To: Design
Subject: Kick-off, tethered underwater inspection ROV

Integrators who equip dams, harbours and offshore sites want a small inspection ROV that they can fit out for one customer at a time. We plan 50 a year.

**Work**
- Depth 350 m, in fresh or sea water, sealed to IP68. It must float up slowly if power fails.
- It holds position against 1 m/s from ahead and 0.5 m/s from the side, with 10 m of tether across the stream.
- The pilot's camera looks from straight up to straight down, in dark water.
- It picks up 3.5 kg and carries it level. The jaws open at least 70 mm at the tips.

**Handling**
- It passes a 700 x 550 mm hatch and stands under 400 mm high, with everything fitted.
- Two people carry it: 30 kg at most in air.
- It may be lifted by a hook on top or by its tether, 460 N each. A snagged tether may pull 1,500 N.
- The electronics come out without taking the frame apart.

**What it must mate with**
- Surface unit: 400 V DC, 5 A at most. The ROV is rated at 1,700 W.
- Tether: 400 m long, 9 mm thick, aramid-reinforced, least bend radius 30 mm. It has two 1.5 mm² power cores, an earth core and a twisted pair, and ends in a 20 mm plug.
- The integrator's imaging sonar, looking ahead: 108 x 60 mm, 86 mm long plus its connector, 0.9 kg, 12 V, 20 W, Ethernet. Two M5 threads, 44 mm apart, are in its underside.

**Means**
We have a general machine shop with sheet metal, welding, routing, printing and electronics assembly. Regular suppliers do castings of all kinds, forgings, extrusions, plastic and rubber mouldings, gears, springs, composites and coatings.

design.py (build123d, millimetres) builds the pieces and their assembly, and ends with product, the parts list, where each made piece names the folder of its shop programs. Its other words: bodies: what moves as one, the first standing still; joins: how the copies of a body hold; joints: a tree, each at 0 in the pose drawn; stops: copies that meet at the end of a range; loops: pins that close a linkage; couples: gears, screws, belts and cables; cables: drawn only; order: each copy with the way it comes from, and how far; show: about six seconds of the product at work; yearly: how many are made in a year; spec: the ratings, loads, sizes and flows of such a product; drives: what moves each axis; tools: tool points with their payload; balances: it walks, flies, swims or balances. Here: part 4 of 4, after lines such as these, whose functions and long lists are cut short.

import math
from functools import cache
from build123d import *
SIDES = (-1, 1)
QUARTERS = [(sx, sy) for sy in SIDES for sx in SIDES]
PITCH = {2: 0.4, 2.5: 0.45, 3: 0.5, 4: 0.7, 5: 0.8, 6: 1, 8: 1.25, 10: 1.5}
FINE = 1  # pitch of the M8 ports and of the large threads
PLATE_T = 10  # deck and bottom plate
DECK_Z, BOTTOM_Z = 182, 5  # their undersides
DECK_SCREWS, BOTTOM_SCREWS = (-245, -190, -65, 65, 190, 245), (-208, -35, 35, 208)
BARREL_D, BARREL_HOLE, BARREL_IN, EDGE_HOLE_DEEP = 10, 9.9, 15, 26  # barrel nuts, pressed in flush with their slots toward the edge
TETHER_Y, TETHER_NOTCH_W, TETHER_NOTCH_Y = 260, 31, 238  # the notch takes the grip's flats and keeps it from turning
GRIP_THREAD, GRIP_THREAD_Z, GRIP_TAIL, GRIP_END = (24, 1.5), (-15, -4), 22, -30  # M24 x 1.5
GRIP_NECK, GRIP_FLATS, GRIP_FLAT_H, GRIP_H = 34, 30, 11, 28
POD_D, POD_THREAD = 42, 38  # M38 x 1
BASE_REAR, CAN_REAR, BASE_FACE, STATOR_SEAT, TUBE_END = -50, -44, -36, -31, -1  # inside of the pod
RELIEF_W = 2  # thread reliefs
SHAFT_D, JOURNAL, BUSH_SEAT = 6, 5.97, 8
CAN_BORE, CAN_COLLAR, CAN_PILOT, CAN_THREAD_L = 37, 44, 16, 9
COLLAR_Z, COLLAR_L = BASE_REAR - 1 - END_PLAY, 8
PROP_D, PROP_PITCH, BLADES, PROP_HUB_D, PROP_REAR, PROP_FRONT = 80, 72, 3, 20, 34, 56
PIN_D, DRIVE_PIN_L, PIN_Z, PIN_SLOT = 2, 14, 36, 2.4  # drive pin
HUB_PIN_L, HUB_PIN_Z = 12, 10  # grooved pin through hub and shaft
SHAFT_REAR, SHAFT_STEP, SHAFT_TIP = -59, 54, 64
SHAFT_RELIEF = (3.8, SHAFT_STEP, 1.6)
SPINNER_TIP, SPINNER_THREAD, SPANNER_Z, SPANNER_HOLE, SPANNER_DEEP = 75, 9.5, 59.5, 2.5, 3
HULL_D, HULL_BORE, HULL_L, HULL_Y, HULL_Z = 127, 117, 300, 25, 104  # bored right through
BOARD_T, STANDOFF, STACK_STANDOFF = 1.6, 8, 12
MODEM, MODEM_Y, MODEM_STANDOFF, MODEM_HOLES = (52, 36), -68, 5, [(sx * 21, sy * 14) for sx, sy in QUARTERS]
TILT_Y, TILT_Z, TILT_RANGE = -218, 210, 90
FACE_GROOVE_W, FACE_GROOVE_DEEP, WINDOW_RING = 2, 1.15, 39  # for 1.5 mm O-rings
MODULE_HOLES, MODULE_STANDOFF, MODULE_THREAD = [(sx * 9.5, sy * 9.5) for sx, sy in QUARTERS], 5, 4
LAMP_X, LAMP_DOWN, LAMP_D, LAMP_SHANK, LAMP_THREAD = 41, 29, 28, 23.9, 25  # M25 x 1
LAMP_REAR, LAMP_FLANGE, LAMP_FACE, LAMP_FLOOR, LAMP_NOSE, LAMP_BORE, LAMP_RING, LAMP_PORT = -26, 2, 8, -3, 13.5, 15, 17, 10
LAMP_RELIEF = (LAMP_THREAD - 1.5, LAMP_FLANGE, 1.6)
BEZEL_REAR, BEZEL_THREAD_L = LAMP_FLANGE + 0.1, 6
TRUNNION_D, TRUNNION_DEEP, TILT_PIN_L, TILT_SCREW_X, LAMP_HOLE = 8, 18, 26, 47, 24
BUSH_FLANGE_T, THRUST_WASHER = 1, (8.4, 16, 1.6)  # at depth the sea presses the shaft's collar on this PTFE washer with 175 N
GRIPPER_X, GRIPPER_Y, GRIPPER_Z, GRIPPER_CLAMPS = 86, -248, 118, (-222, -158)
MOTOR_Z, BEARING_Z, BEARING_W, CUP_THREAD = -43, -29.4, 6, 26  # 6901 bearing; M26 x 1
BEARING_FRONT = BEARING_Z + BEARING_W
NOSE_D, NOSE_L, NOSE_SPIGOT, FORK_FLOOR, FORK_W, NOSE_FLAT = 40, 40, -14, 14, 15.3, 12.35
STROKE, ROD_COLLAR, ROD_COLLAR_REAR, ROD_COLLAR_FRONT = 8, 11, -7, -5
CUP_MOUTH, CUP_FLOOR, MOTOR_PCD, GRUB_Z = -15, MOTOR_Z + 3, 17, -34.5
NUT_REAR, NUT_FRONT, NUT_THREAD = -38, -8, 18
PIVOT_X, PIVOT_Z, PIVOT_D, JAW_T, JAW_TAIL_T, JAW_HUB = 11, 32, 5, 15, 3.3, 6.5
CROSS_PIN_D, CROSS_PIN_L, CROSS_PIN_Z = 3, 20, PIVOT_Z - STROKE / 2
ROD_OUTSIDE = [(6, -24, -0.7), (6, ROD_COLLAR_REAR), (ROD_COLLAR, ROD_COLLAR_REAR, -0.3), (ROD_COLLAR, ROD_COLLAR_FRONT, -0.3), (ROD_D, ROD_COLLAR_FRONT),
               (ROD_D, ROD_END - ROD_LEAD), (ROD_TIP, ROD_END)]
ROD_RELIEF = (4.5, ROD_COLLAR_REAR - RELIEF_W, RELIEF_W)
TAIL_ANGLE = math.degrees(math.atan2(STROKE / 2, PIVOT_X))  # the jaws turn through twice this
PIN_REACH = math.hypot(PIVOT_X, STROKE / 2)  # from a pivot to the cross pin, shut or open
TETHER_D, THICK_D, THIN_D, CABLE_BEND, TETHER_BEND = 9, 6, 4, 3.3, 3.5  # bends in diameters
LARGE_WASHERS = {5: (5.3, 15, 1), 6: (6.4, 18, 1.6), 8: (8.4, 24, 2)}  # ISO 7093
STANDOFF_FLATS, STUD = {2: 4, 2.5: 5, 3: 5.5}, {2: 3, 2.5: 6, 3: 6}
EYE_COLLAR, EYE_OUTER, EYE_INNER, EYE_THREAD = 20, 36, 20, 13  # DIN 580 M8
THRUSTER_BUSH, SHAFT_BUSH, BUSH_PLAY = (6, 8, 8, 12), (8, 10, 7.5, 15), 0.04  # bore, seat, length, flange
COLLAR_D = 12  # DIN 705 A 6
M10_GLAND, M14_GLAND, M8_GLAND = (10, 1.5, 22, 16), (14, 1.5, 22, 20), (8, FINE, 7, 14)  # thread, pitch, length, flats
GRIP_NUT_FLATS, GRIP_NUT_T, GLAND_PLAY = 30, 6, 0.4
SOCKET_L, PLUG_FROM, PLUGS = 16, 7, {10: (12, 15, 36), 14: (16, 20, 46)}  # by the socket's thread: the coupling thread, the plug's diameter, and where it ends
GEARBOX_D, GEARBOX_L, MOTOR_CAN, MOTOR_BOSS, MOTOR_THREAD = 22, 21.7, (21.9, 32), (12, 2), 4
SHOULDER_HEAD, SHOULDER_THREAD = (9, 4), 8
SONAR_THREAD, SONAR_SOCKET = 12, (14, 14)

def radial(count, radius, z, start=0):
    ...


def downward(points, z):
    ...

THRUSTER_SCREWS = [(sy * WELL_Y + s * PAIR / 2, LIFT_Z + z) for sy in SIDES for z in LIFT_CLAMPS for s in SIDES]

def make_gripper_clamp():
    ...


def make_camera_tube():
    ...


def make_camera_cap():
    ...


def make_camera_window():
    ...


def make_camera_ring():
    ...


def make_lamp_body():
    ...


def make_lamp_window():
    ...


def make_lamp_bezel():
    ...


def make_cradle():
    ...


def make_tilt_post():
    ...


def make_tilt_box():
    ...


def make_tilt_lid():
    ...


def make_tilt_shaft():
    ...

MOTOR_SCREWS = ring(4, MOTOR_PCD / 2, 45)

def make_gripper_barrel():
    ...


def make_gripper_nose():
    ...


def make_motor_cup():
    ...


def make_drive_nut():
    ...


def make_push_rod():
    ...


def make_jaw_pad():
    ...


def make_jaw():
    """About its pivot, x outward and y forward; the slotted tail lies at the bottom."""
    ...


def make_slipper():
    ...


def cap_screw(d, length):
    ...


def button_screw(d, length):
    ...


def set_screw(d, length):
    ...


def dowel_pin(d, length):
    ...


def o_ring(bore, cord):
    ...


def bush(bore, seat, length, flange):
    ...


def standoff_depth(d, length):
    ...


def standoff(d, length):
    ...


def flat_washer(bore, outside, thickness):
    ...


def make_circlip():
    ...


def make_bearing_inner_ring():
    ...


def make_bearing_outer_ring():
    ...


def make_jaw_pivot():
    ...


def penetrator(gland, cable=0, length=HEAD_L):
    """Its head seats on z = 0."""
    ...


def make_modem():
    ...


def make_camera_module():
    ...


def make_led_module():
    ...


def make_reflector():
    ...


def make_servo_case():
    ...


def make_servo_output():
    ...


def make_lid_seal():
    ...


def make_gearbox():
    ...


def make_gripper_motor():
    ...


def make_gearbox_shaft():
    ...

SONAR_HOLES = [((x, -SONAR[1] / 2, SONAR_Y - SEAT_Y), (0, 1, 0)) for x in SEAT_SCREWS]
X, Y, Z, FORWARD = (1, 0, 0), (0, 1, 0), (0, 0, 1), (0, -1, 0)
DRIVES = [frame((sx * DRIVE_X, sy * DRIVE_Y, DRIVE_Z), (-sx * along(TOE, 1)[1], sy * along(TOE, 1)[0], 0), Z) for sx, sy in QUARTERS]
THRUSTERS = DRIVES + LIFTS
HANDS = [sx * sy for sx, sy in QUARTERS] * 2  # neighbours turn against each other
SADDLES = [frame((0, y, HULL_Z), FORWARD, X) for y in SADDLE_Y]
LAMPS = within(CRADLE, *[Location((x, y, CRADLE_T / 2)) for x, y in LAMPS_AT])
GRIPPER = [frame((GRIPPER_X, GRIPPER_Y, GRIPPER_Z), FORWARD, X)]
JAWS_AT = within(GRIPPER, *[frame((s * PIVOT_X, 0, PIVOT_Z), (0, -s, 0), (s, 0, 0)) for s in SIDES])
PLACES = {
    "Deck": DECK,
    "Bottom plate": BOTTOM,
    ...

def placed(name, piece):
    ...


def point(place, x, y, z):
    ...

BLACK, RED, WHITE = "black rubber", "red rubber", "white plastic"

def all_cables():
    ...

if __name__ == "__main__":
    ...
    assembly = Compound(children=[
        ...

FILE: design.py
        *placed("Modem standoff", standoff(2.5, MODEM_STANDOFF)),  # Modem standoff
        *placed("Modem", make_modem()),  # Modem
        *placed("Board screw", cap_screw(2.5, 5)),  # Board screw
        *placed("Small penetrator", penetrator(M8_GLAND, THIN_D)),  # Small penetrator
        *placed("Small port seal", o_ring(9, 1.5)),  # Small port seal
        *placed("Camera tube", make_camera_tube()),  # Camera tube
        *placed("Camera cap", make_camera_cap()),  # Camera cap
        *placed("Camera cap seal", o_ring(33, 1.5)),  # Camera cap seal
        *placed("Module standoff", standoff(2, MODULE_STANDOFF)),  # Module standoff
        *placed("Camera module", make_camera_module()),  # Camera module
        *placed("Module screw", cap_screw(2, 5)),  # Module screw
        *placed("Window seal", o_ring(WINDOW_RING, 1.5)),  # Window seal
        *placed("Camera window", make_camera_window()),  # Camera window
        *placed("Camera ring", make_camera_ring()),  # Camera ring
        *placed("Camera screw", button_screw(3, 12)),  # Camera screw
        *placed("Lamp body", make_lamp_body()),  # Lamp body
        *placed("LED module", make_led_module()),  # LED module
        *placed("Reflector", make_reflector()),  # Reflector
        *placed("Lamp seal", o_ring(LAMP_RING, 1.5)),  # Lamp seal
        *placed("Lamp window", make_lamp_window()),  # Lamp window
        *placed("Lamp bezel", make_lamp_bezel()),  # Lamp bezel
        *placed("Cradle", make_cradle()),  # Cradle
        *placed("Camera foot screw", cap_screw(4, 14)),  # Camera foot screw
        *placed("Cradle set screw", set_screw(4, 6)),  # Cradle set screw
        *placed("Tilt pin", dowel_pin(TRUNNION_D, TILT_PIN_L)),  # Tilt pin
        *placed("Tilt post", make_tilt_post()),  # Tilt post
        *placed("Tilt box", make_tilt_box()),  # Tilt box
        *placed("Shaft seal", o_ring(8, 1.2)),  # Shaft seal
        *placed("Shaft bush", bush(*SHAFT_BUSH)),  # Shaft bush
        *placed("Thrust washer", flat_washer(*THRUST_WASHER)),  # Thrust washer
        *placed("Tilt shaft", make_tilt_shaft()),  # Tilt shaft
        *placed("Servo case", make_servo_case()),  # Servo case
        *placed("Servo output", make_servo_output()),  # Servo output
        *placed("Servo screw", cap_screw(2.5, 6)),  # Servo screw
        *placed("Lid seal", make_lid_seal()),  # Lid seal
        *placed("Tilt lid", make_tilt_lid()),  # Tilt lid
        *placed("Lid screw", button_screw(3, 12)),  # Lid screw
        *placed("Tilt foot screw", button_screw(4, 16)),  # Tilt foot screw
        *placed("Motor cup", make_motor_cup()),  # Motor cup
        *placed("Gearbox", make_gearbox()),  # Gearbox
        *placed("Gripper motor", make_gripper_motor()),  # Gripper motor
        *placed("Gearbox shaft", make_gearbox_shaft()),  # Gearbox shaft
        *placed("Gearbox screw", button_screw(2.5, 6)),  # Gearbox screw
        *placed("Drive nut", make_drive_nut()),  # Drive nut
        *placed("Bearing inner ring", make_bearing_inner_ring()),  # Bearing inner ring
        *placed("Bearing outer ring", make_bearing_outer_ring()),  # Bearing outer ring
        *placed("Circlip", make_circlip()),  # Circlip
        *placed("Nut set screw", set_screw(3, 4)),  # Nut set screw
        *placed("Push rod", make_push_rod()),  # Push rod
        *placed("Gripper nose", make_gripper_nose()),  # Gripper nose
        *placed("Keeper pin", dowel_pin(PIN_D, HUB_PIN_L)),  # Keeper pin
        *placed("Jaw", make_jaw()),  # Jaw
        *placed("Jaw pad", make_jaw_pad()),  # Jaw pad
        *placed("Slipper", make_slipper()),  # Slipper
        *placed("Jaw pivot", make_jaw_pivot()),  # Jaw pivot
        *placed("Cross pin", dowel_pin(CROSS_PIN_D, CROSS_PIN_L)),  # Cross pin
        *placed("Rod set screw", set_screw(3, 4)),  # Rod set screw
        *placed("Nose seal", o_ring(26, 2)),  # Nose seal
        *placed("Gripper barrel", make_gripper_barrel()),  # Gripper barrel
        *placed("Barrel screw", button_screw(3, 8)),  # Barrel screw
        *placed("Gripper clamp", make_gripper_clamp()),  # Gripper clamp
        *placed("Gripper clamp screw", cap_screw(4, 16)),  # Gripper clamp screw
    ])


# ================================================================ product
def copies(name, part=0, of=1):
    """The names of a piece's copies, or of that share of them."""
    each = len(PLACES[name]) // of
    return [f"{name}-{k + 1}" for k in range(part * each, (part + 1) * each)]


def place_of(copy):
    name, number = copy.rsplit("-", 1)
    return PLACES[name][int(number) - 1]


def heading(place, way):
    return [round(v, 4) + 0 for v in Vector(point(place, *way)) - place.position]


def put(what, way=Z, travel=40, **more):
    """Steps for a piece, or for some copies; each comes from that way in its own coordinates."""
    steps = {}
    for copy in copies(what) if isinstance(what, str) else what:
        steps.setdefault(tuple(heading(place_of(copy), way)), []).append(copy)
    return [{"put": names, "from": list(side), "travel": travel, **more} for side, names in steps.items()]


def first(copy):
    return [{"put": [copy]}]


def group(name, *steps):
    return [{"group": name, "steps": [step for some in steps for step in some]}]


def fit(name, way, travel):
    return [{"put": ["@" + name], "from": list(way), "travel": travel}]


def joined(name, to, how):
    """Each copy of the first piece to the copy of the second that it belongs to."""
    many, few = copies(name), copies(to)
    return [[copy, few[k * len(few) // len(many)], how] for k, copy in enumerate(many)]


def thread(male, d, pitch, start, end):
    return {"male": male, "d": d, "pitch": pitch, "from": list(start) if isinstance(start, tuple) else [0, 0, start], "to": list(end) if isinstance(end, tuple) else [0, 0, end]}


def tapped(d, depth, holes):
    return [thread(False, d, PITCH[d], tuple(at), tuple(Vector(at) + Vector(way) * depth)) for at, way in holes]


def made(name, material, finish, *threads):
    return {name: {"folder": name.lower().replace(" ", "_"), "material": material, "finish": finish, **({"threads": list(threads)} if threads else {})}}


def bought(name, what, material, finish, grams, *threads):
    return {name: {"bought": what, "material": material, "finish": finish, "grams": grams, **({"threads": list(threads)} if threads else {})}}


def screws(what, *names):
    return {name: {"bought": what + " A4", "finish": "stainless steel"} for name in names}


def seal(name, size):
    return {name: {"bought": "ORING " + size, "material": "rubber NBR", "finish": BLACK}}


def gland(name, what, size, grams, *more):
    return bought(name, what, ALLOY, DARK, grams, thread(True, size[0], size[1], 0, -size[2]), *more)


def connector(name, rating, size, socket_grams, plug_grams):
    male, female = (thread(way, PLUGS[size[0]][0], FINE, PLUG_FROM, SOCKET_L) for way in (True, False))
    return {**gland(name + " socket", f"underwater bulkhead socket M{size[0]} with pigtails, {rating}, 600 m", size, socket_grams, male),
            **bought(name + " plug", f"underwater cable plug with its own seal and a locking sleeve, {rating}, 600 m", "polyurethane and acetal", BLACK_PLASTIC, plug_grams, female)}


def large_washer(name, d, grams):
    return bought(name, f"large washer ISO 7093 M{d}, {LARGE_WASHERS[d][1]} x {LARGE_WASHERS[d][2]}, stainless A4", STAINLESS, "stainless steel", grams)


def grooved_pin(name, standard, d, length, grams):
    return bought(name, f"grooved pin {d} x {length}, ISO {standard}, stainless A4", STAINLESS, "stainless steel", grams)


def spacer(name, d, length, grams):
    return bought(name, f"brass board spacer M{d} x {length}, with a {STUD[d]} mm stud", "brass", "brass", grams,
                  thread(True, d, PITCH[d], 0, -STUD[d]), thread(False, d, PITCH[d], length, length - standoff_depth(d, length)))


ALLOY, STAINLESS, ACETAL, SHEET = "aluminium 6061-T6", "stainless steel 316", "acetal (POM)", "aluminium 5052-H32"
DARK, BRIGHT, BLACK_PLASTIC = "#222224 anodised aluminium", "aluminium", "black plastic"
SONAR_UNIT, SERVO_UNIT = "multibeam imaging sonar 750 kHz, 12 V 20 W, Ethernet, 500 m", "mini servo 35 x 15, steel gears 250:1, 180 deg, 6 V 1.5 A, 1 N m"
GEAR_MOTOR = "planetary gear motor 22 mm, 12 V, 90 rpm, 0.25 N m"
THRUSTER_MOTOR = "frameless brushless motor 28 x 24 with outer rotor, 9 slots, 12 magnets, epoxy-sealed, 48 V 5 A, 0.5 N m"

PIECES = {
    **made("Deck", "HDPE", BLACK_PLASTIC),
    **made("Bottom plate", "HDPE", BLACK_PLASTIC),
    **made("Side plate", "HDPE", "#2b2a2c plastic"),
    **made("Float", "foam", "#f4ee48 paint"),
    **made("Float anchor", ALLOY, DARK),
    **made("Lifting post", STAINLESS, "stainless steel"),
    **made("Lifting plate", STAINLESS, "stainless steel"),
    **made("Tether plate", STAINLESS, "stainless steel"),
    **made("Cable comb", "PA12", BLACK_PLASTIC),
    **made("Ballast", STAINLESS, "stainless steel"),
    **made("Sonar seat", ACETAL, BLACK_PLASTIC),
    **made("Stator base", ALLOY, BRIGHT, thread(True, POD_THREAD, FINE, BASE_FACE, CAN_REAR + RELIEF_W)),
    **made("Motor can", ALLOY, BRIGHT, thread(False, POD_THREAD, FINE, CAN_REAR, CAN_REAR + CAN_THREAD_L)),
    **made("Tail cap", ACETAL, BLACK_PLASTIC),
    **made("Rotor hub", STAINLESS, "stainless steel"),  # a rotor runs in plastic bushes, out of any anode's reach, and so is stainless throughout
    **made("Thruster shaft", STAINLESS, "stainless steel", thread(True, 5, PITCH[5], SHAFT_TIP, SHAFT_STEP + SHAFT_RELIEF[2])),
    **made("Spinner", STAINLESS, "chrome", thread(False, 5, PITCH[5], PROP_FRONT, PROP_FRONT + SPINNER_THREAD)),
    **made("Right propeller", STAINLESS, "polished stainless steel"),
    **made("Left propeller", STAINLESS, "polished stainless steel"),
    **made("Nozzle", "PA6-GF30", BLACK_PLASTIC),
    **made("Thruster clamp", ALLOY, BRIGHT),
    **made("Hull tube", ALLOY, DARK),
    **made("Rear cap", ALLOY, DARK),
    **made("Front cap", ALLOY, DARK),
    **made("Saddle", ALLOY, DARK),
    **made("Hoop", ALLOY, DARK),
    **made("Liner", "rubber EPDM", BLACK),
    **made("Tray", SHEET, BRIGHT),
    **made("Clamp bar", SHEET, BRIGHT),
    **made("Tray ring", "PA12", WHITE),
    **made("Power board", "FR4", "green plastic"),
    **made("Controller board", "FR4", "green plastic"),
    **made("Camera tube", ALLOY, DARK),
    **made("Camera cap", ALLOY, DARK),
    **made("Camera window", "acrylic", "clear"),
    **made("Camera ring", ALLOY, DARK),
    **made("Lamp body", ALLOY, DARK, thread(True, LAMP_THREAD, FINE, LAMP_FACE, LAMP_FLANGE + LAMP_RELIEF[2])),
    **made("Lamp window", "PC", "clear"),
    **made("Lamp bezel", ALLOY, BRIGHT, thread(False, LAMP_THREAD, FINE, BEZEL_REAR, BEZEL_REAR + BEZEL_THREAD_L)),
    **made("Cradle", ALLOY, DARK),
    **made("Tilt post", ALLOY, DARK),
    **made("Tilt box", ALLOY, DARK),
    **made("Tilt lid", ALLOY, DARK),
    **made("Tilt shaft", STAINLESS, "stainless steel"),
    **made("Gripper barrel", ALLOY, DARK),
    **made("Gripper nose", ALLOY, DARK, thread(True, CUP_THREAD, FINE, BEARING_FRONT, NOSE_SPIGOT - RELIEF_W)),
    **made("Motor cup", ALLOY, BRIGHT, thread(False, CUP_THREAD, FINE, CUP_MOUTH, BEARING_FRONT + RELIEF_W)),
    **made("Drive nut", "phosphor bronze", "bronze", thread(False, 6, PITCH[6], NUT_FRONT, NUT_FRONT - NUT_THREAD)),
    **made("Push rod", STAINLESS, "stainless steel", thread(True, 6, PITCH[6], ROD_OUTSIDE[0][1], ROD_RELIEF[1])),
    **made("Jaw", ALLOY, DARK),
    **made("Jaw pad", "rubber NBR", BLACK),
    **made("Slipper", "phenolic laminate", "brown plastic"),
    **made("Gripper clamp", ALLOY, DARK),
    **made("Tether grip", STAINLESS, "stainless steel", thread(True, *GRIP_THREAD, *GRIP_THREAD_Z)),

    # Screws in metal and the M38 and M26 threads take a removable threadlocker, which the joins leave out
    **screws("ISO7380 M5x30", "Frame screw", "Sonar screw"),
    **screws("ISO7380 M5x20", "Saddle screw"),
    **screws("ISO7380 M5x16", "Side screw", "Deck screw", "Anode screw"),
    **screws("ISO7380 M6x35", "Ballast screw"),
    **screws("ISO7380 M6x18", "Tether screw"),
    **screws("ISO7380 M4x20", "Comb screw"),
    **screws("ISO7380 M4x16", "Tilt foot screw"),
    **screws("ISO7380 M4x14", "Lifting screw"),
    **screws("ISO7380 M4x12", "Small anode screw"),
    **screws("ISO7380 M4x10", "Lid anode screw"),
    **screws("ISO7380 M3x12", "Camera screw", "Lid screw"),
    **screws("ISO7380 M3x8", "Barrel screw"),
    **screws("ISO7380 M2.5x6", "Gearbox screw"),
    **screws("ISO10642 M3x10", "Hull screw"),
    **screws("ISO4762 M5x25", "Hoop screw"),
    **screws("ISO4762 M4x16", "Clamp screw", "Gripper clamp screw"),
    **screws("ISO4762 M4x14", "Camera foot screw"),
    **screws("ISO4762 M4x10", "Tray screw"),
    **screws("ISO4762 M4x6", "Earth screw"),
    **screws("ISO4762 M3x14", "Tail screw", "Converter screw", "Bar screw"),
    **screws("ISO4762 M3x10", "Nozzle screw"),
    **screws("ISO4762 M3x8", "Tray ring screw"),
    **screws("ISO4762 M3x6", "Power board screw", "Resistor screw"),
    **screws("ISO4762 M2.5x6", "Servo screw"),
    **screws("ISO4762 M2.5x5", "Board screw"),
    **screws("ISO4762 M2x5", "Module screw"),
    **screws("ISO4026 M4x6", "Cradle set screw"),
    **screws("ISO4026 M4x3", "Collar screw"),
    **screws("ISO4026 M3x4", "Nut set screw", "Rod set screw"),
    **screws("ISO7089 M6", "Washer"),
    **screws("ISO10511 M6x1", "Lock nut"),
    **large_washer("Deck washer", 5, 1.2), **large_washer("Tether washer", 6, 2.8), **large_washer("Eye washer", 8, 6.3),
    "Bond spring": {"bought": "canted coil contact spring ring 113.6 x 2, wire 0.25, tinned", "material": "beryllium copper", "finish": "tin", "grams": 1.6, "flexible": True},
    **bought("Thrust washer", "ptfe washer M8, 8.4 x 16 x 1.6", "PTFE", WHITE, 0.5),
    **screws(f"ISO2338 {PIN_D}x{DRIVE_PIN_L}", "Drive pin"),
    **screws(f"ISO2338 {TRUNNION_D}x{TILT_PIN_L}", "Tilt pin"),
    **screws(f"ISO2338 {CROSS_PIN_D}x{CROSS_PIN_L}", "Cross pin"),
    # The grooved pins' ridges stand 0.2 over their holes and are drawn smooth
    **grooved_pin("Hub pin", 8740, PIN_D, HUB_PIN_L, 0.3), **grooved_pin("Keeper pin", 8740, PIN_D, HUB_PIN_L, 0.3),
    **seal("Hull seal", "113x3"), **seal("Port seal", "11x1.5"), **seal("Tether seal", "15x1.5"), **seal("Small port seal", "9x1.5"), **seal("Shaft seal", "8x1.2"),
    **seal("Camera cap seal", "33x1.5"), **seal("Window seal", f"{WINDOW_RING}x1.5"), **seal("Lamp seal", f"{LAMP_RING}x1.5"), **seal("Nose seal", "26x2"),
    **bought("Lid seal", "O-ring 48 x 1.5 NBR, laid in an oval groove", "rubber NBR", BLACK, 0.3),

    **bought("Barrel nut", "cross dowel barrel nut M5, 10 x 10, slotted, stainless A4", STAINLESS, "stainless steel", 4.4, *tapped(5, BARREL_D, [((-BARREL_D / 2, 0, -PLATE_T / 2), X)])),
    **bought("Eye bolt", "eye bolt DIN580 M8, 140 kg, stainless A4", STAINLESS, "stainless steel", 47, thread(True, 8, PITCH[8], 0, -EYE_THREAD)),
    **bought("Shaft collar", "shaft collar DIN 705 A 6, stainless A4", STAINLESS, "stainless steel", 4.9, *tapped(4, (COLLAR_D - SHAFT_D) / 2, radial(1, COLLAR_D / 2, -COLLAR_L / 2))),
    **bought("Jaw pivot", "shoulder screw 5 x 20, M4, stainless A4", STAINLESS, "stainless steel", 5.7, thread(True, 4, PITCH[4], 0, -SHOULDER_THREAD)),
    **bought("Circlip", "shaft circlip DIN 471 12 x 1, groove 11.5 x 1.1", "spring steel", "blackened steel", 0.5),
    **bought("Thruster bush", "flanged plain bush 6 x 8 x 8, flange 12, plastic, for running in water", "filled PPS with solid lubricant", "dark grey plastic", 0.35),
    **bought("Shaft bush", "flanged plain bush 8 x 10 x 7.5, flange 15, plastic, for running in water", "filled PPS with solid lubricant", "dark grey plastic", 0.5),
    "Bearing inner ring": {"bought": "BEARING 6901"},
    "Bearing outer ring": {"bought": "BEARING 6901"},
    **spacer("Power standoff", 3, STANDOFF, 1.8), **spacer("Computer standoff", 2.5, STANDOFF, 1.5), **spacer("Stack standoff", 2.5, STACK_STANDOFF, 2.2),
    **spacer("Modem standoff", 2.5, MODEM_STANDOFF, 1), **spacer("Module standoff", 2, MODULE_STANDOFF, 0.6),
    **connector("Motor", "3 contacts, 20 A", M10_GLAND, 9, 6),
    **connector("Signal", "up to 6 contacts, 3 A, keyed for its own unit", M10_GLAND, 9, 6),
    **connector("Tether", "5 contacts, 600 V 10 A, earth first", M14_GLAND, 18, 13),
    **gland("Small penetrator", "potted cable penetrator M8 x 1 for 4 mm cable, 1000 m", M8_GLAND, 6),
    **gland("Depth sensor", "pressure and temperature sensor M10, 50 bar, I2C, 3.3 V", M10_GLAND, 10),
    **gland("Vent plug", "vacuum test port M10 with its plug", M10_GLAND, 10),
    **bought("Tether potting", "epoxy potting resin for rope and cable terminations, poured", "epoxy resin", BLACK_PLASTIC, 2.7),
    **bought("Tether grip nut", "bulkhead nut M24 x 1.5, 30 across flats", STAINLESS, "stainless steel", 15, thread(False, *GRIP_THREAD, 0, GRIP_NUT_T)),
    **bought("Anode", "zinc disc anode 30 x 10", "zinc", "zinc", 47),
    **bought("Small anode", "zinc button anode 12 x 6", "zinc", "zinc", 4),
    **bought("Desiccant", "self-adhesive silica gel capsule 36 x 10", "PC", WHITE, 8),
    **bought("Leak probe", "self-adhesive leak probe", "FR4", "blue plastic", 0.3),
    **bought("Lead grommet", "rubber cable grommet sleeve 6 x 8 x 14", "rubber CR", BLACK, 0.4),
    **bought("Stator", THRUSTER_MOTOR, "electrical steel and copper", "copper", 90),
    **bought("Magnet ring", THRUSTER_MOTOR, "stainless steel 430", "stainless steel", 66),
    **bought("Thermal pad", "thermal gap pad 19 x 36 x 1, adhesive on both faces", "silicone", "light blue rubber", 2),
    **bought("Side pad", "soft thermal gap pad 9 x 220 x 3, 5 W/m K, adhesive on one face, slide film on the other", "silicone", "light blue rubber", 18),
    **bought("Slot grommet", "rubber grommet for a 35 x 14 slot in 3 mm sheet", "rubber CR", BLACK, 0.7),
    **bought("Toothed washer", "toothed lock washer DIN 6798 A M4, stainless A4", STAINLESS, "stainless steel", 0.14),
    **bought("Earth terminal", "crimp ring terminal M4, red, 0.5-1.5 mm2", "copper, tinned", "tin", 0.64),
    **bought("Speed controller", "brushless speed controller 24 to 60 V, 15 A, reversing, with heat spreader", "FR4 and aluminium", "blue plastic", 12),
    **bought("Converter", "isolated bus converter 400 V to 48 V (8:1), 35 A, limited to 45 A, with input fuse, chassis mount", "aluminium", DARK, 145),
    **bought("Braking resistor", "wirewound braking resistor 2.2 ohm 50 W in an aluminium housing, 100 J pulse", "aluminium", "#c8a040 anodised aluminium", 32),
    **bought("Computer", "single-board computer 65 x 56 with video encoder, USB and Ethernet, 5 V 5 W", "FR4", "green plastic", 35),
    **bought("Modem", "power-line modem with Ethernet switch and sonar feed, 12 V 3 W", "FR4", "blue plastic", 22),
    **bought("Capacitor bank", "supercapacitor bank 13.5 V 2 F, five 10 F cells in series with balancing, sleeved", "aluminium and carbon", BLACK_PLASTIC, 20),
    **bought("Camera module", "low-light camera module 24 x 24, 1080p, USB 5 V 1 W, with M12 lens", "FR4", BLACK_PLASTIC, 12),
    **bought("LED module", "COB LED 1500 lm, 36 V 0.4 A, on an aluminium disc with a wire notch", "aluminium", "#fff6d0 plastic", 0.8),
    **bought("Reflector", "LED reflector 15 mm, 60 deg", "aluminium", "chrome", 0.8),
    **bought("Servo case", SERVO_UNIT, "aluminium", "#b0281e anodised aluminium", 38),
    **bought("Servo output", SERVO_UNIT, "steel C45", "steel", 1),
    **bought("Gearbox", GEAR_MOTOR, "steel and zinc", "steel", 32.5, *tapped(2.5, MOTOR_THREAD, downward(MOTOR_SCREWS, 0))),
    **bought("Gripper motor", GEAR_MOTOR, "zinc steel", "grey zinc steel", 48),
    **bought("Gearbox shaft", GEAR_MOTOR, "steel C45", "steel", 2),
    **bought("Sonar body", SONAR_UNIT, "aluminium", DARK, 560, *tapped(5, SONAR_THREAD, SONAR_HOLES)),
    **bought("Sonar flange", SONAR_UNIT, "aluminium", "#6a9ff0 anodised aluminium", 90),
    **bought("Sonar head", SONAR_UNIT, "polyurethane and ceramic", BLACK_PLASTIC, 240),
    **bought("Sonar bezel", SONAR_UNIT, "aluminium", "#6a9ff0 anodised aluminium", 6),
}

BACK, LEFT, BELOW = (0, 0, -1), (-1, 0, 0), (0, -1, 0)  # ways in a piece's own coordinates
COUNT = len(THRUSTERS)
PROPELLERS = [f"{'Right' if hand > 0 else 'Left'} propeller-{HANDS[:k + 1].count(hand)}" for k, hand in enumerate(HANDS)]
THRUSTER_NAMES = [f"{end} {side} {kind}" for kind, order in (("drive", QUARTERS), ("lift", [q[::-1] for q in QUARTERS]))
                  for side, end in (("port" if sx > 0 else "starboard", "aft" if sy > 0 else "fore") for sx, sy in order)]
ROTOR = ["Thruster shaft", "Rotor hub", "Hub pin", "Magnet ring", "Shaft collar", "Collar screw", "Drive pin", "Spinner"]
SWINGING = ["Cradle", "Camera foot screw", "Cradle set screw", "Tilt pin", "Tilt shaft", "Servo output", "Camera tube", "Camera cap", "Camera cap seal", "Module standoff", "Camera module",
            "Module screw", "Window seal", "Camera window", "Camera ring", "Camera screw", "Lamp body", "LED module", "Reflector", "Lamp seal", "Lamp window", "Lamp bezel"]
JAWS, SLIPPERS = ([f"{side} {name}" for side in ("starboard", "port")] for name in ("jaw", "slipper"))
CLAMPED = [*range(COUNT), *range(len(DRIVES), COUNT)]  # the thruster that each clamp grips
GRIPPER_ANODES, CRADLE_ANODES = slice(len(CLAMPED), -2), slice(-2, -1)


def anode_steps(which):
    return put(copies("Small anode")[which], Z, 20) + put((copies("Small anode screw") + copies("Lid anode screw"))[which], Z, 25)


def clamp_steps(n):
    return put([f"Thruster clamp-{n + 1}"], BACK, 75) + put([f"Clamp screw-{n + 1}"], Z, 25) + anode_steps(slice(n, n + 1))


def thruster_steps(k):
    def its(name):
        return copies(name, k, COUNT)

    name, ahead = THRUSTER_NAMES[k], heading(THRUSTERS[k], Z)
    return [*group(name + " rotor", first(*its("Rotor hub")), put(its("Thruster shaft"), BACK, 70), put(its("Hub pin"), Z, 15), put(its("Magnet ring"), BACK, 70)),
            *group(name, first(*its("Stator base")), put(its("Thruster bush"), Z, 10), put(its("Lead grommet"), BACK, 16), put(its("Stator")), fit(name + " rotor", ahead, 65),
                   put(its("Shaft collar"), BACK, 12), put(its("Collar screw"), Z, 20), put(its("Motor can"), Z, 112), put(its("Tail cap"), BACK, 15), put(its("Tail screw"), Z, 25),
                   *[clamp_steps(n) for n, on in enumerate(CLAMPED) if on == k], put(its("Drive pin"), Z, 35), put(its("Nozzle"), Z, 50), put(its("Nozzle screw"), Z, 55),
                   put([PROPELLERS[k]], Z, 35), put(its("Spinner"), Z, 12))]


def small_gland(k):
    return put([f"Small port seal-{k}"], Z, 10) + put([f"Small penetrator-{k}"], Z, 12)


def lamp_steps(k):
    def its(name):
        return copies(name, k, len(LAMPS))

    return group(f"lamp {k + 1}", first(*its("Lamp body")), small_gland(k + 2), *[put(its(name), Z, 15) for name in ("LED module", "Reflector", "Lamp seal", "Lamp window", "Lamp bezel")])


def side_steps(k):
    return group(f"side {k + 1}", first(f"Side plate-{k + 1}"), *[fit(name, (-SIDES[k], 0, 0), 110) for name in THRUSTER_NAMES[len(DRIVES) + 2 * k:][:2]],
                 put(copies("Side screw", k, 2)[:len(THRUSTER_SCREWS)], Z, 25))


def side_screws(k):
    return put(copies("Side screw", k, 2)[len(THRUSTER_SCREWS):], Z, 25)


def surge(turns):
    """Ahead, the fore thrusters push toward their mouths and the aft ones away from theirs."""
    return {name: -360 * turns * hand * sy for name, hand, (_, sy) in zip(THRUSTER_NAMES, HANDS, QUARTERS)}


def heave(turns):
    return {name: 360 * turns * hand for name, hand in zip(THRUSTER_NAMES[len(DRIVES):], HANDS[len(DRIVES):])}


ORDER = [
    *[step for k in range(COUNT) for step in thruster_steps(k)],
    *group("bow cap", first("Front cap-1"), put(copies("Hull seal", 1, 2), BACK, 25), put(["Bond spring-2"], BACK, 10), put(copies("Port seal")[-1:], Z, 10), put("Vent plug", Z, 25),
           put("Anode", Z, 20), put("Anode screw", Z, 25), put("Desiccant", Z, 20)),
    *group("controller", first("Controller board-1"), put("Capacitor bank", Z, 20)),
    *group("hull", first("Rear cap-1"), put(copies("Hull seal", 0, 2), BACK, 25), put(["Bond spring-1"], BACK, 10), put(copies("Port seal")[:-1] + ["Tether seal-1"], Z, 10),
           put("Tether socket", Z, 25), put(copies("Motor socket") + copies("Signal socket") + ["Depth sensor-1"], Z, 25),
           put(["Leak probe-2"], Z, 10), put("Toothed washer", Z, 20), put("Earth terminal", Z, 20), put("Earth screw", Z, 20), put("Tray", FORWARD, 30), put("Tray screw", Z, 30),
           put("Slot grommet", Z, 10), put("Side pad", Z, 10), put("Thermal pad"), put("Speed controller"), put("Clamp bar"), put("Bar screw"), put("Converter"), put("Converter screw"),
           put("Braking resistor"), put("Resistor screw"), put("Modem standoff"), put("Modem"), put(copies("Board screw", 1, 2)),
           put("Power standoff"), put("Power board"), put("Power board screw"),
           put("Computer standoff"), put("Computer"), put("Stack standoff"), fit("controller", Z, 40), put(copies("Board screw", 0, 2)), put("Tray ring", Z, 15),
           put("Tray ring screw", Z, 15), put(["Leak probe-1"], Z, 10), put("Hull tube", BACK, HULL_L), fit("bow cap", FORWARD, 35), put("Hull screw", Z, 20)),
    *group("camera back", first("Camera cap-1"), small_gland(1), put("Camera cap seal", Z, 10), put("Module standoff", Z, 10), put("Camera module", Z, 10), put("Module screw")),
    *group("camera", first("Camera tube-1"), put("Window seal", Z, 10), put("Camera window", Z, 10), put("Camera ring", Z, 10), fit("camera back", Y, 45), put("Camera screw", Z, 15)),
    *lamp_steps(0), *lamp_steps(1),
    *group("tilt drive", first("Tilt box-1"), put(["Shaft seal-1"], Z, 12), put(["Shaft bush-2"], Z, 12), put("Thrust washer", Z, 12), put("Tilt shaft", Z, 20),
           put(["Servo case-1", "Servo output-1"], BACK, 45), put("Servo screw"), small_gland(4), put("Lid seal", BACK, 10), put("Tilt lid", BACK, 10), put("Lid screw", Z, 15),
           anode_steps(slice(-1, None))),
    *group("tilt post", first("Tilt post-1"), put(["Shaft bush-1"], Z, 10)),
    *group("camera head", first("Cradle-1"), anode_steps(CRADLE_ANODES), put("Tilt pin", Z, 20), fit("camera", Z, 30), put("Camera foot screw"), fit("lamp 1", FORWARD, 70), fit("lamp 2", FORWARD, 70),
           fit("tilt drive", LEFT, 20), put("Cradle set screw", Z, 15), fit("tilt post", X, 15)),
    *group("spindle", first("Drive nut-1"), put(["Bearing inner ring-1", "Bearing outer ring-1"], BACK, 20), put("Circlip", BACK, 12)),
    *[step for k, name in enumerate(JAWS, 1) for step in group(name, first(f"Jaw-{k}"), put([f"Jaw pad-{k}"], LEFT, 25), put([f"Slipper-{k}"], LEFT, 15))],
    # The barrel takes its penetrator first. The lead's two cores, 150 long, are pushed on the motor's tags, and coil behind it as the barrel slides on without turning
    *group("barrel", first("Gripper barrel-1"), small_gland(5)),
    # The nose takes its O-ring and bush while its bore is empty. The rod's set screw is run in loosely, and tightened on the cross pin with the jaws open
    *group("nose", first("Gripper nose-1"), put(["Shaft seal-2"]), put(["Shaft bush-3"]), put("Keeper pin", BACK, 25)),
    *group("gripper", first("Motor cup-1"), put(["Gearbox-1", "Gripper motor-1", "Gearbox shaft-1"], BACK, 15), put("Gearbox screw"), fit("spindle", FORWARD, 30), put("Nut set screw", Z, 20),
           put("Push rod", Z, 20), put("Rod set screw", Z, 10), fit("nose", FORWARD, 60),
           *[fit(name, (s, 0, 0), 30) for name, s in zip(JAWS, SIDES)], put("Jaw pivot"), put("Cross pin", Z, 30), put("Nose seal", BACK, 100), fit("barrel", Y, 110),
           put("Barrel screw", Z, 15), put(["Gripper clamp-1"], BACK, 130), put(["Gripper clamp-2"], BACK, 70), put("Gripper clamp screw", Z, 25), anode_steps(GRIPPER_ANODES)),
    *group("lifting post", first("Lifting plate-1"), put("Lifting post", Z, 15)),
    *group("tether end", first("Tether grip-1"), [{"put": ["Tether potting-1"], "in_place": "poured"}]),
    *group("float", first("Float-1"), put("Float anchor", BACK, 25)),
    *group("sonar", [{"put": ["Sonar body-1", "Sonar flange-1", "Sonar head-1", "Sonar bezel-1"]}]),
    *[step for k in range(len(SADDLES)) for step in group(f"hoop {k + 1}", first(f"Hoop-{k + 1}"), put([f"Liner-{2 * k + 2}"], BELOW, 80))],
    *group("skid", first("Bottom plate-1"), put(copies("Barrel nut")[2 * len(DECK_SCREWS):], Z, 15), put("Saddle", Y, 20), put("Saddle screw", Z, 25), put(copies("Liner")[::2], BELOW, 80),
           put("Ballast", Z, 100), put("Ballast screw", Z, 50), put("Washer", Z, 80), put("Lock nut", Z, 80),
           put("Sonar seat", Z, 100), fit("sonar", Z, 100), put("Sonar screw"), fit("hull", Z, 100), fit("hoop 1", Z, 80), fit("hoop 2", Z, 80), put("Hoop screw", Z, 115)),
    *side_steps(0), *side_steps(1),
    *first("Deck-1"), *put(copies("Barrel nut")[:2 * len(DECK_SCREWS)], Z, 15), *fit("camera head", Z, 40), *put("Tilt foot screw", Z, 30),
    *[step for name in THRUSTER_NAMES[:len(DRIVES)] for step in fit(name, BACK, 120)], *fit("gripper", BACK, 120), *put("Deck washer", Z, 90), *put("Deck screw", Z, 90),
    *put("Cable comb", BACK, 120), *put("Comb screw", Z, 120), *put("Tether plate", BACK, 110), *put("Tether washer", Z, 90), *put("Tether screw", Z, 90),
    *fit("lifting post", BACK, 230), *put("Lifting screw", Z, 120),
    *fit("side 1", LEFT, 120), *put(copies("Frame screw", 0, 2)[:len(DECK_SCREWS)], Z, 35),
    {"put": ["@skid"], "path": [[2, 0, 0], [0, 0, -200]]}, *put(copies("Frame screw", 0, 2)[len(DECK_SCREWS):], Z, 35),
    *fit("side 2", X, 120), *put(copies("Frame screw", 1, 2), Z, 35),
    *put(copies("Motor plug") + copies("Signal plug"), Z, 110), *fit("tether end", Z, 160), *put("Tether grip nut", Z, 30), *put("Tether plug", Z, 110),
    *fit("float", Z, 130), *side_screws(0), *side_screws(1), *put("Eye washer", Z, 20), *put("Eye bolt", Z, 20),
]

product = {
    "name": "Tethered inspection ROV, 350 m",
    "yearly": 50,
    "balances": True,
    "pieces": PIECES,
    "bodies": {
        "frame": ["Deck-1"],
        **{name: [PROPELLERS[k]] + [f"{piece}-{k + 1}" for piece in ROTOR] for k, name in enumerate(THRUSTER_NAMES)},
        "cradle": [copy for name in SWINGING for copy in copies(name)] + copies("Small penetrator")[:3] + copies("Small port seal")[:3]
                  + copies("Small anode")[CRADLE_ANODES] + copies("Small anode screw")[-1:],
        "gripper nut": ["Drive nut-1", "Gearbox shaft-1", "Bearing inner ring-1", "Circlip-1", "Nut set screw-1"],
        "push rod": ["Push rod-1", "Cross pin-1", "Rod set screw-1"],
        **{name: [jaw, pad] for name, jaw, pad in zip(JAWS, copies("Jaw"), copies("Jaw pad"))},
        **{name: [copy] for name, copy in zip(SLIPPERS, copies("Slipper"))},
    },
    "joins": [
        *joined("Float anchor", "Float", "glue"), *joined("Tether potting", "Tether grip", "glue"),
        *joined("Thruster bush", "Stator base", "press"), *joined("Stator", "Stator base", "glue"),
        *joined("Rotor hub", "Thruster shaft", "glue"), *joined("Hub pin", "Rotor hub", "press"), *joined("Hub pin", "Thruster shaft", "press"),
        *joined("Magnet ring", "Rotor hub", "glue"), *joined("Lead grommet", "Stator base", "glue"), *joined("Jaw pad", "Jaw", "glue"),
        *[[clamp_, f"Motor can-{k + 1}", "clamp"] for clamp_, k in zip(copies("Thruster clamp"), CLAMPED)],
        *[[nut, "Deck-1" if k < 2 * len(DECK_SCREWS) else "Bottom plate-1", "press"] for k, nut in enumerate(copies("Barrel nut"))],
        *joined("Lifting post", "Lifting plate", "weld"),  # a 4 mm TIG fillet all round, under the plate
        *joined("Spinner", "Thruster shaft", "glue"),  # a removable threadlocker, so that a propeller can be changed
        *joined("Thermal pad", "Tray", "glue"), *joined("Speed controller", "Thermal pad", "glue"), *joined("Side pad", "Tray", "glue"),  # self-adhesive, and they peel off
        *joined("Capacitor bank", "Controller board", "glue"),  # and soldered
        *joined("Desiccant", "Front cap", "glue"), ["Leak probe-1", "Tray ring-1", "glue"], ["Leak probe-2", "Rear cap-1", "glue"],
        *[[liner, holder, "glue"] for liner, holder in zip(copies("Liner"), ["Saddle-1", "Hoop-1", "Saddle-2", "Hoop-2"])],
        *joined("LED module", "Lamp body", "glue"), *joined("Keeper pin", "Gripper nose", "press"),
        # The plastic bushes are pressed in, and hub, collars, cradle and keeper pin shut their flanges in
        *[[sleeve_, seat, "press"] for sleeve_, seat in zip(copies("Shaft bush"), ["Tilt post-1", "Tilt box-1", "Gripper nose-1"])],
        *joined("Bearing inner ring", "Drive nut", "press"), *joined("Circlip", "Drive nut", "snap"), *joined("Gripper clamp", "Gripper barrel", "clamp"),
    ],
    "joints": [
        *[{"name": name, "type": "hinge", "on": "frame", "moves": name, "at": list(point(place, 0, 0, 0)), "axis": heading(place, Z)} for name, place in zip(THRUSTER_NAMES, THRUSTERS)],
        {"name": "tilt", "type": "hinge", "on": "frame", "moves": "cradle", "at": [0, TILT_Y, TILT_Z], "axis": list(X), "range": [-TILT_RANGE, TILT_RANGE]},
        {"name": "grip", "type": "slide", "on": "frame", "moves": "push rod", "at": [GRIPPER_X, GRIPPER_Y, GRIPPER_Z], "axis": list(FORWARD), "range": [0, STROKE]},
        {"name": "gripper nut", "type": "hinge", "on": "frame", "moves": "gripper nut", "at": list(point(GRIPPER[0], 0, 0, BEARING_Z)), "axis": list(FORWARD)},
        *[{"name": name, "type": "hinge", "on": "frame", "moves": name, "at": list(point(place, 0, 0, 0)), "axis": [0, 0, s], "range": [0, 2 * TAIL_ANGLE]} for name, place, s in zip(JAWS, JAWS_AT, SIDES)],
        *[{"name": name, "type": "slide", "on": jaw, "moves": name, "at": list(point(place, 0, 0, 0)), "axis": heading(place, X), "range": [0, PIN_REACH - PIVOT_X]}
          for name, jaw, place in zip(SLIPPERS, JAWS, PLACES["Slipper"])],
    ],
    "stops": [{"joint": "grip", "at": 0, "between": ["Jaw pad-1", "Jaw pad-2"]}, {"joint": "grip", "at": STROKE, "between": ["Push rod-1", "Gripper nose-1"]}],
    "loops": [{"between": [name, "push rod"], "at": list(point(place, 0, 0, JAW_TAIL_T / 2)), "axis": list(Z)} for name, place in zip(SLIPPERS, PLACES["Slipper"])],
    "couples": [{"follows": "gripper nut", "drive": "grip", "ratio": -360 / PITCH[6], "between": ["Drive nut-1", "Push rod-1"]}],
    "drives": [
        *[{"joint": name, "by": [f"Stator-{k + 1}", f"Magnet ring-{k + 1}"], "rated": 0.5, "peak": 0.8, "speed": 3500 * 6} for k, name in enumerate(THRUSTER_NAMES)],
        {"joint": "tilt", "by": ["Servo case-1", "Servo output-1"], "rated": 0.3, "peak": 1, "speed": 60},
        {"joint": "grip", "by": ["Gearbox-1", "Gearbox shaft-1"], "rated": 390, "peak": 600, "speed": 1.5},
    ],
    # The jaws lie in the fore port drive's wash: while they work the controller lets that drive push ahead, and idles it when it would push astern
    "tools": [{"on": "Jaw pad-2", "at": list(point(GRIPPER[0], 0, 0, PIVOT_Z + 26)), "payload_kg": 3.5}],
    # Supply: the surface unit sends 400 V DC, 5 A at most, down the tether's two 1.5 mm2 power cores, behind its fuse and insulation monitor;
    #   its stop button and contactor cut them, and so every drive but the gripper's: below 2 m the capacitor bank then opens the jaws, and a load drops.
    #   Over 400 m the loop has 9.3 ohm: at full load, 4.4 A, 359 V arrive.
    #   The tether's earth core has its own screw in the rear cap, and the two bond springs, dry behind the seals, carry it on to tube and front cap.
    #   The 400 V ends at the fused, isolated converter in the hull; all else has 50 V or less.
    # 48 V, 35 A (50 V idle, 44 V at full load; a motor needs 42 V at its rated speed and torque): the converter, by the 5 mm pair and an XT60 to the power board.
    #   A 1 milliohm shunt there tells the controller the current, and it cuts the thrusters' commands back to keep their sum to 32 A. The bus feeds
    #   eight speed controllers (15 A each, motors 5 A rated and 8 A peak), each by its own 10 A fuse and XT30 lead; each drives its stator by a 6 mm
    #   three-core lead, and takes its command from the controller board by a 1.2 mm lead; they sense the rotor by back-EMF, so there are no encoders or brakes;
    #   two lamp drivers on the power board (36 V, 0.4 A, 4 mm leads), each behind its own 1 A fuse, which the controller dims, and keeps dim in air;
    #   a 4 A fuse, a diode and 940 uF, which carry the three rails below for 25 ms while a shorted branch opens its fuse (15 ms at the converter's limit).
    # Braking: each rotor holds 4.7 J. The controller ramps a command from full to nothing in 0.2 s or more, so that the water takes that up. What a faster stop
    #   returns goes to the chopper on the power board, which needs no software: on at 54 V and off at 53 V, it switches the 2.2 ohm braking resistor on the tray
    #   across the bus (25 A, 1.3 kW; 12 A fuse, XT30, two 2 mm leads). The suppressor diode above it starts at 57 V and takes only spikes.
    # 12 V, 3 A: power board. Controller board (0.1 A); modem and sonar (2 A; Ethernet and feed in the 6 mm lead); gripper (4 mm lead), whose bridge on
    #   the controller board limits it to 0.7 A at the start; the controller reads its current, and stops it at the rated 0.45 A, which is 390 N on the rod.
    #   The capacitor bank on the controller board charges at 0.15 A in 160 s, and the jaws may close only after that. When the 12 V fail, it feeds this board and
    #   the gripper's bridge alone, through a diode, and the controller opens the jaws if the depth sensor, set to zero in air, reads more than 2 m.
    # 6 V, 3 A: power board. Tilt servo (1.5 A at stall; pulse from the controller board, 4 mm lead).
    # 5 V, 3 A: power board. Computer (through the controller board, by the link lead) and camera (USB, 4 mm lead).
    # 3.3 V, 0.3 A: controller board. Microcontroller, inertial sensor, compass (corrected by the shunt's reading), depth sensor (I2C, 2 mm lead)
    #   and two leak probes (1.2 mm leads).
    # Data: the tether's twisted pair to the modem, the blue Ethernet lead to the computer, the link lead to the controller board.
    # Heat: some 90 W at full thrust pass from converter and speed controllers to the tray, and by its flanges and side pads to the tube; 40 K rise.
    # Each lead is drawn as one cable whatever its cores, and those in the hull without their plugs
    "cables": all_cables(),
    # Each unit comes with its lead and plug. The leads are pressed into the combs as their units go on, and plugged in last; the order names only the pieces
    "order": ORDER,
    "show": [
        {"light": True, "seconds": 0.4},
        {"move": heave(-3) | {"tilt": 50}, "seconds": 1.3},
        {"move": surge(3) | {"tilt": 30, "grip": STROKE}, "seconds": 1.5},
        {"move": {"grip": 0}, "seconds": 1},
        {"move": heave(0) | {"tilt": -50}, "seconds": 1.3},
        {"move": surge(0) | {"tilt": 0}, "seconds": 1.2},
    ],
    "spec": {
        "grams": 21000,
        "volts": 400, "watts": 1700, "ip": 68,
        # Twice its weight in air, on the eye and on the grip; and a snag at the grip's rating, in line with the centre of mass
        "loads": [{"on": "Eye bolt-1", "newtons": 460, "way": list(Z)}, {"on": "Tether grip-1", "newtons": 460, "way": list(Z)},
                  {"on": "Tether grip-1", "newtons": 1500, "way": [0, 0.96, 0.28], "at": [0, TETHER_Y, DECK_Z + GRIP_H]}],
    },
}
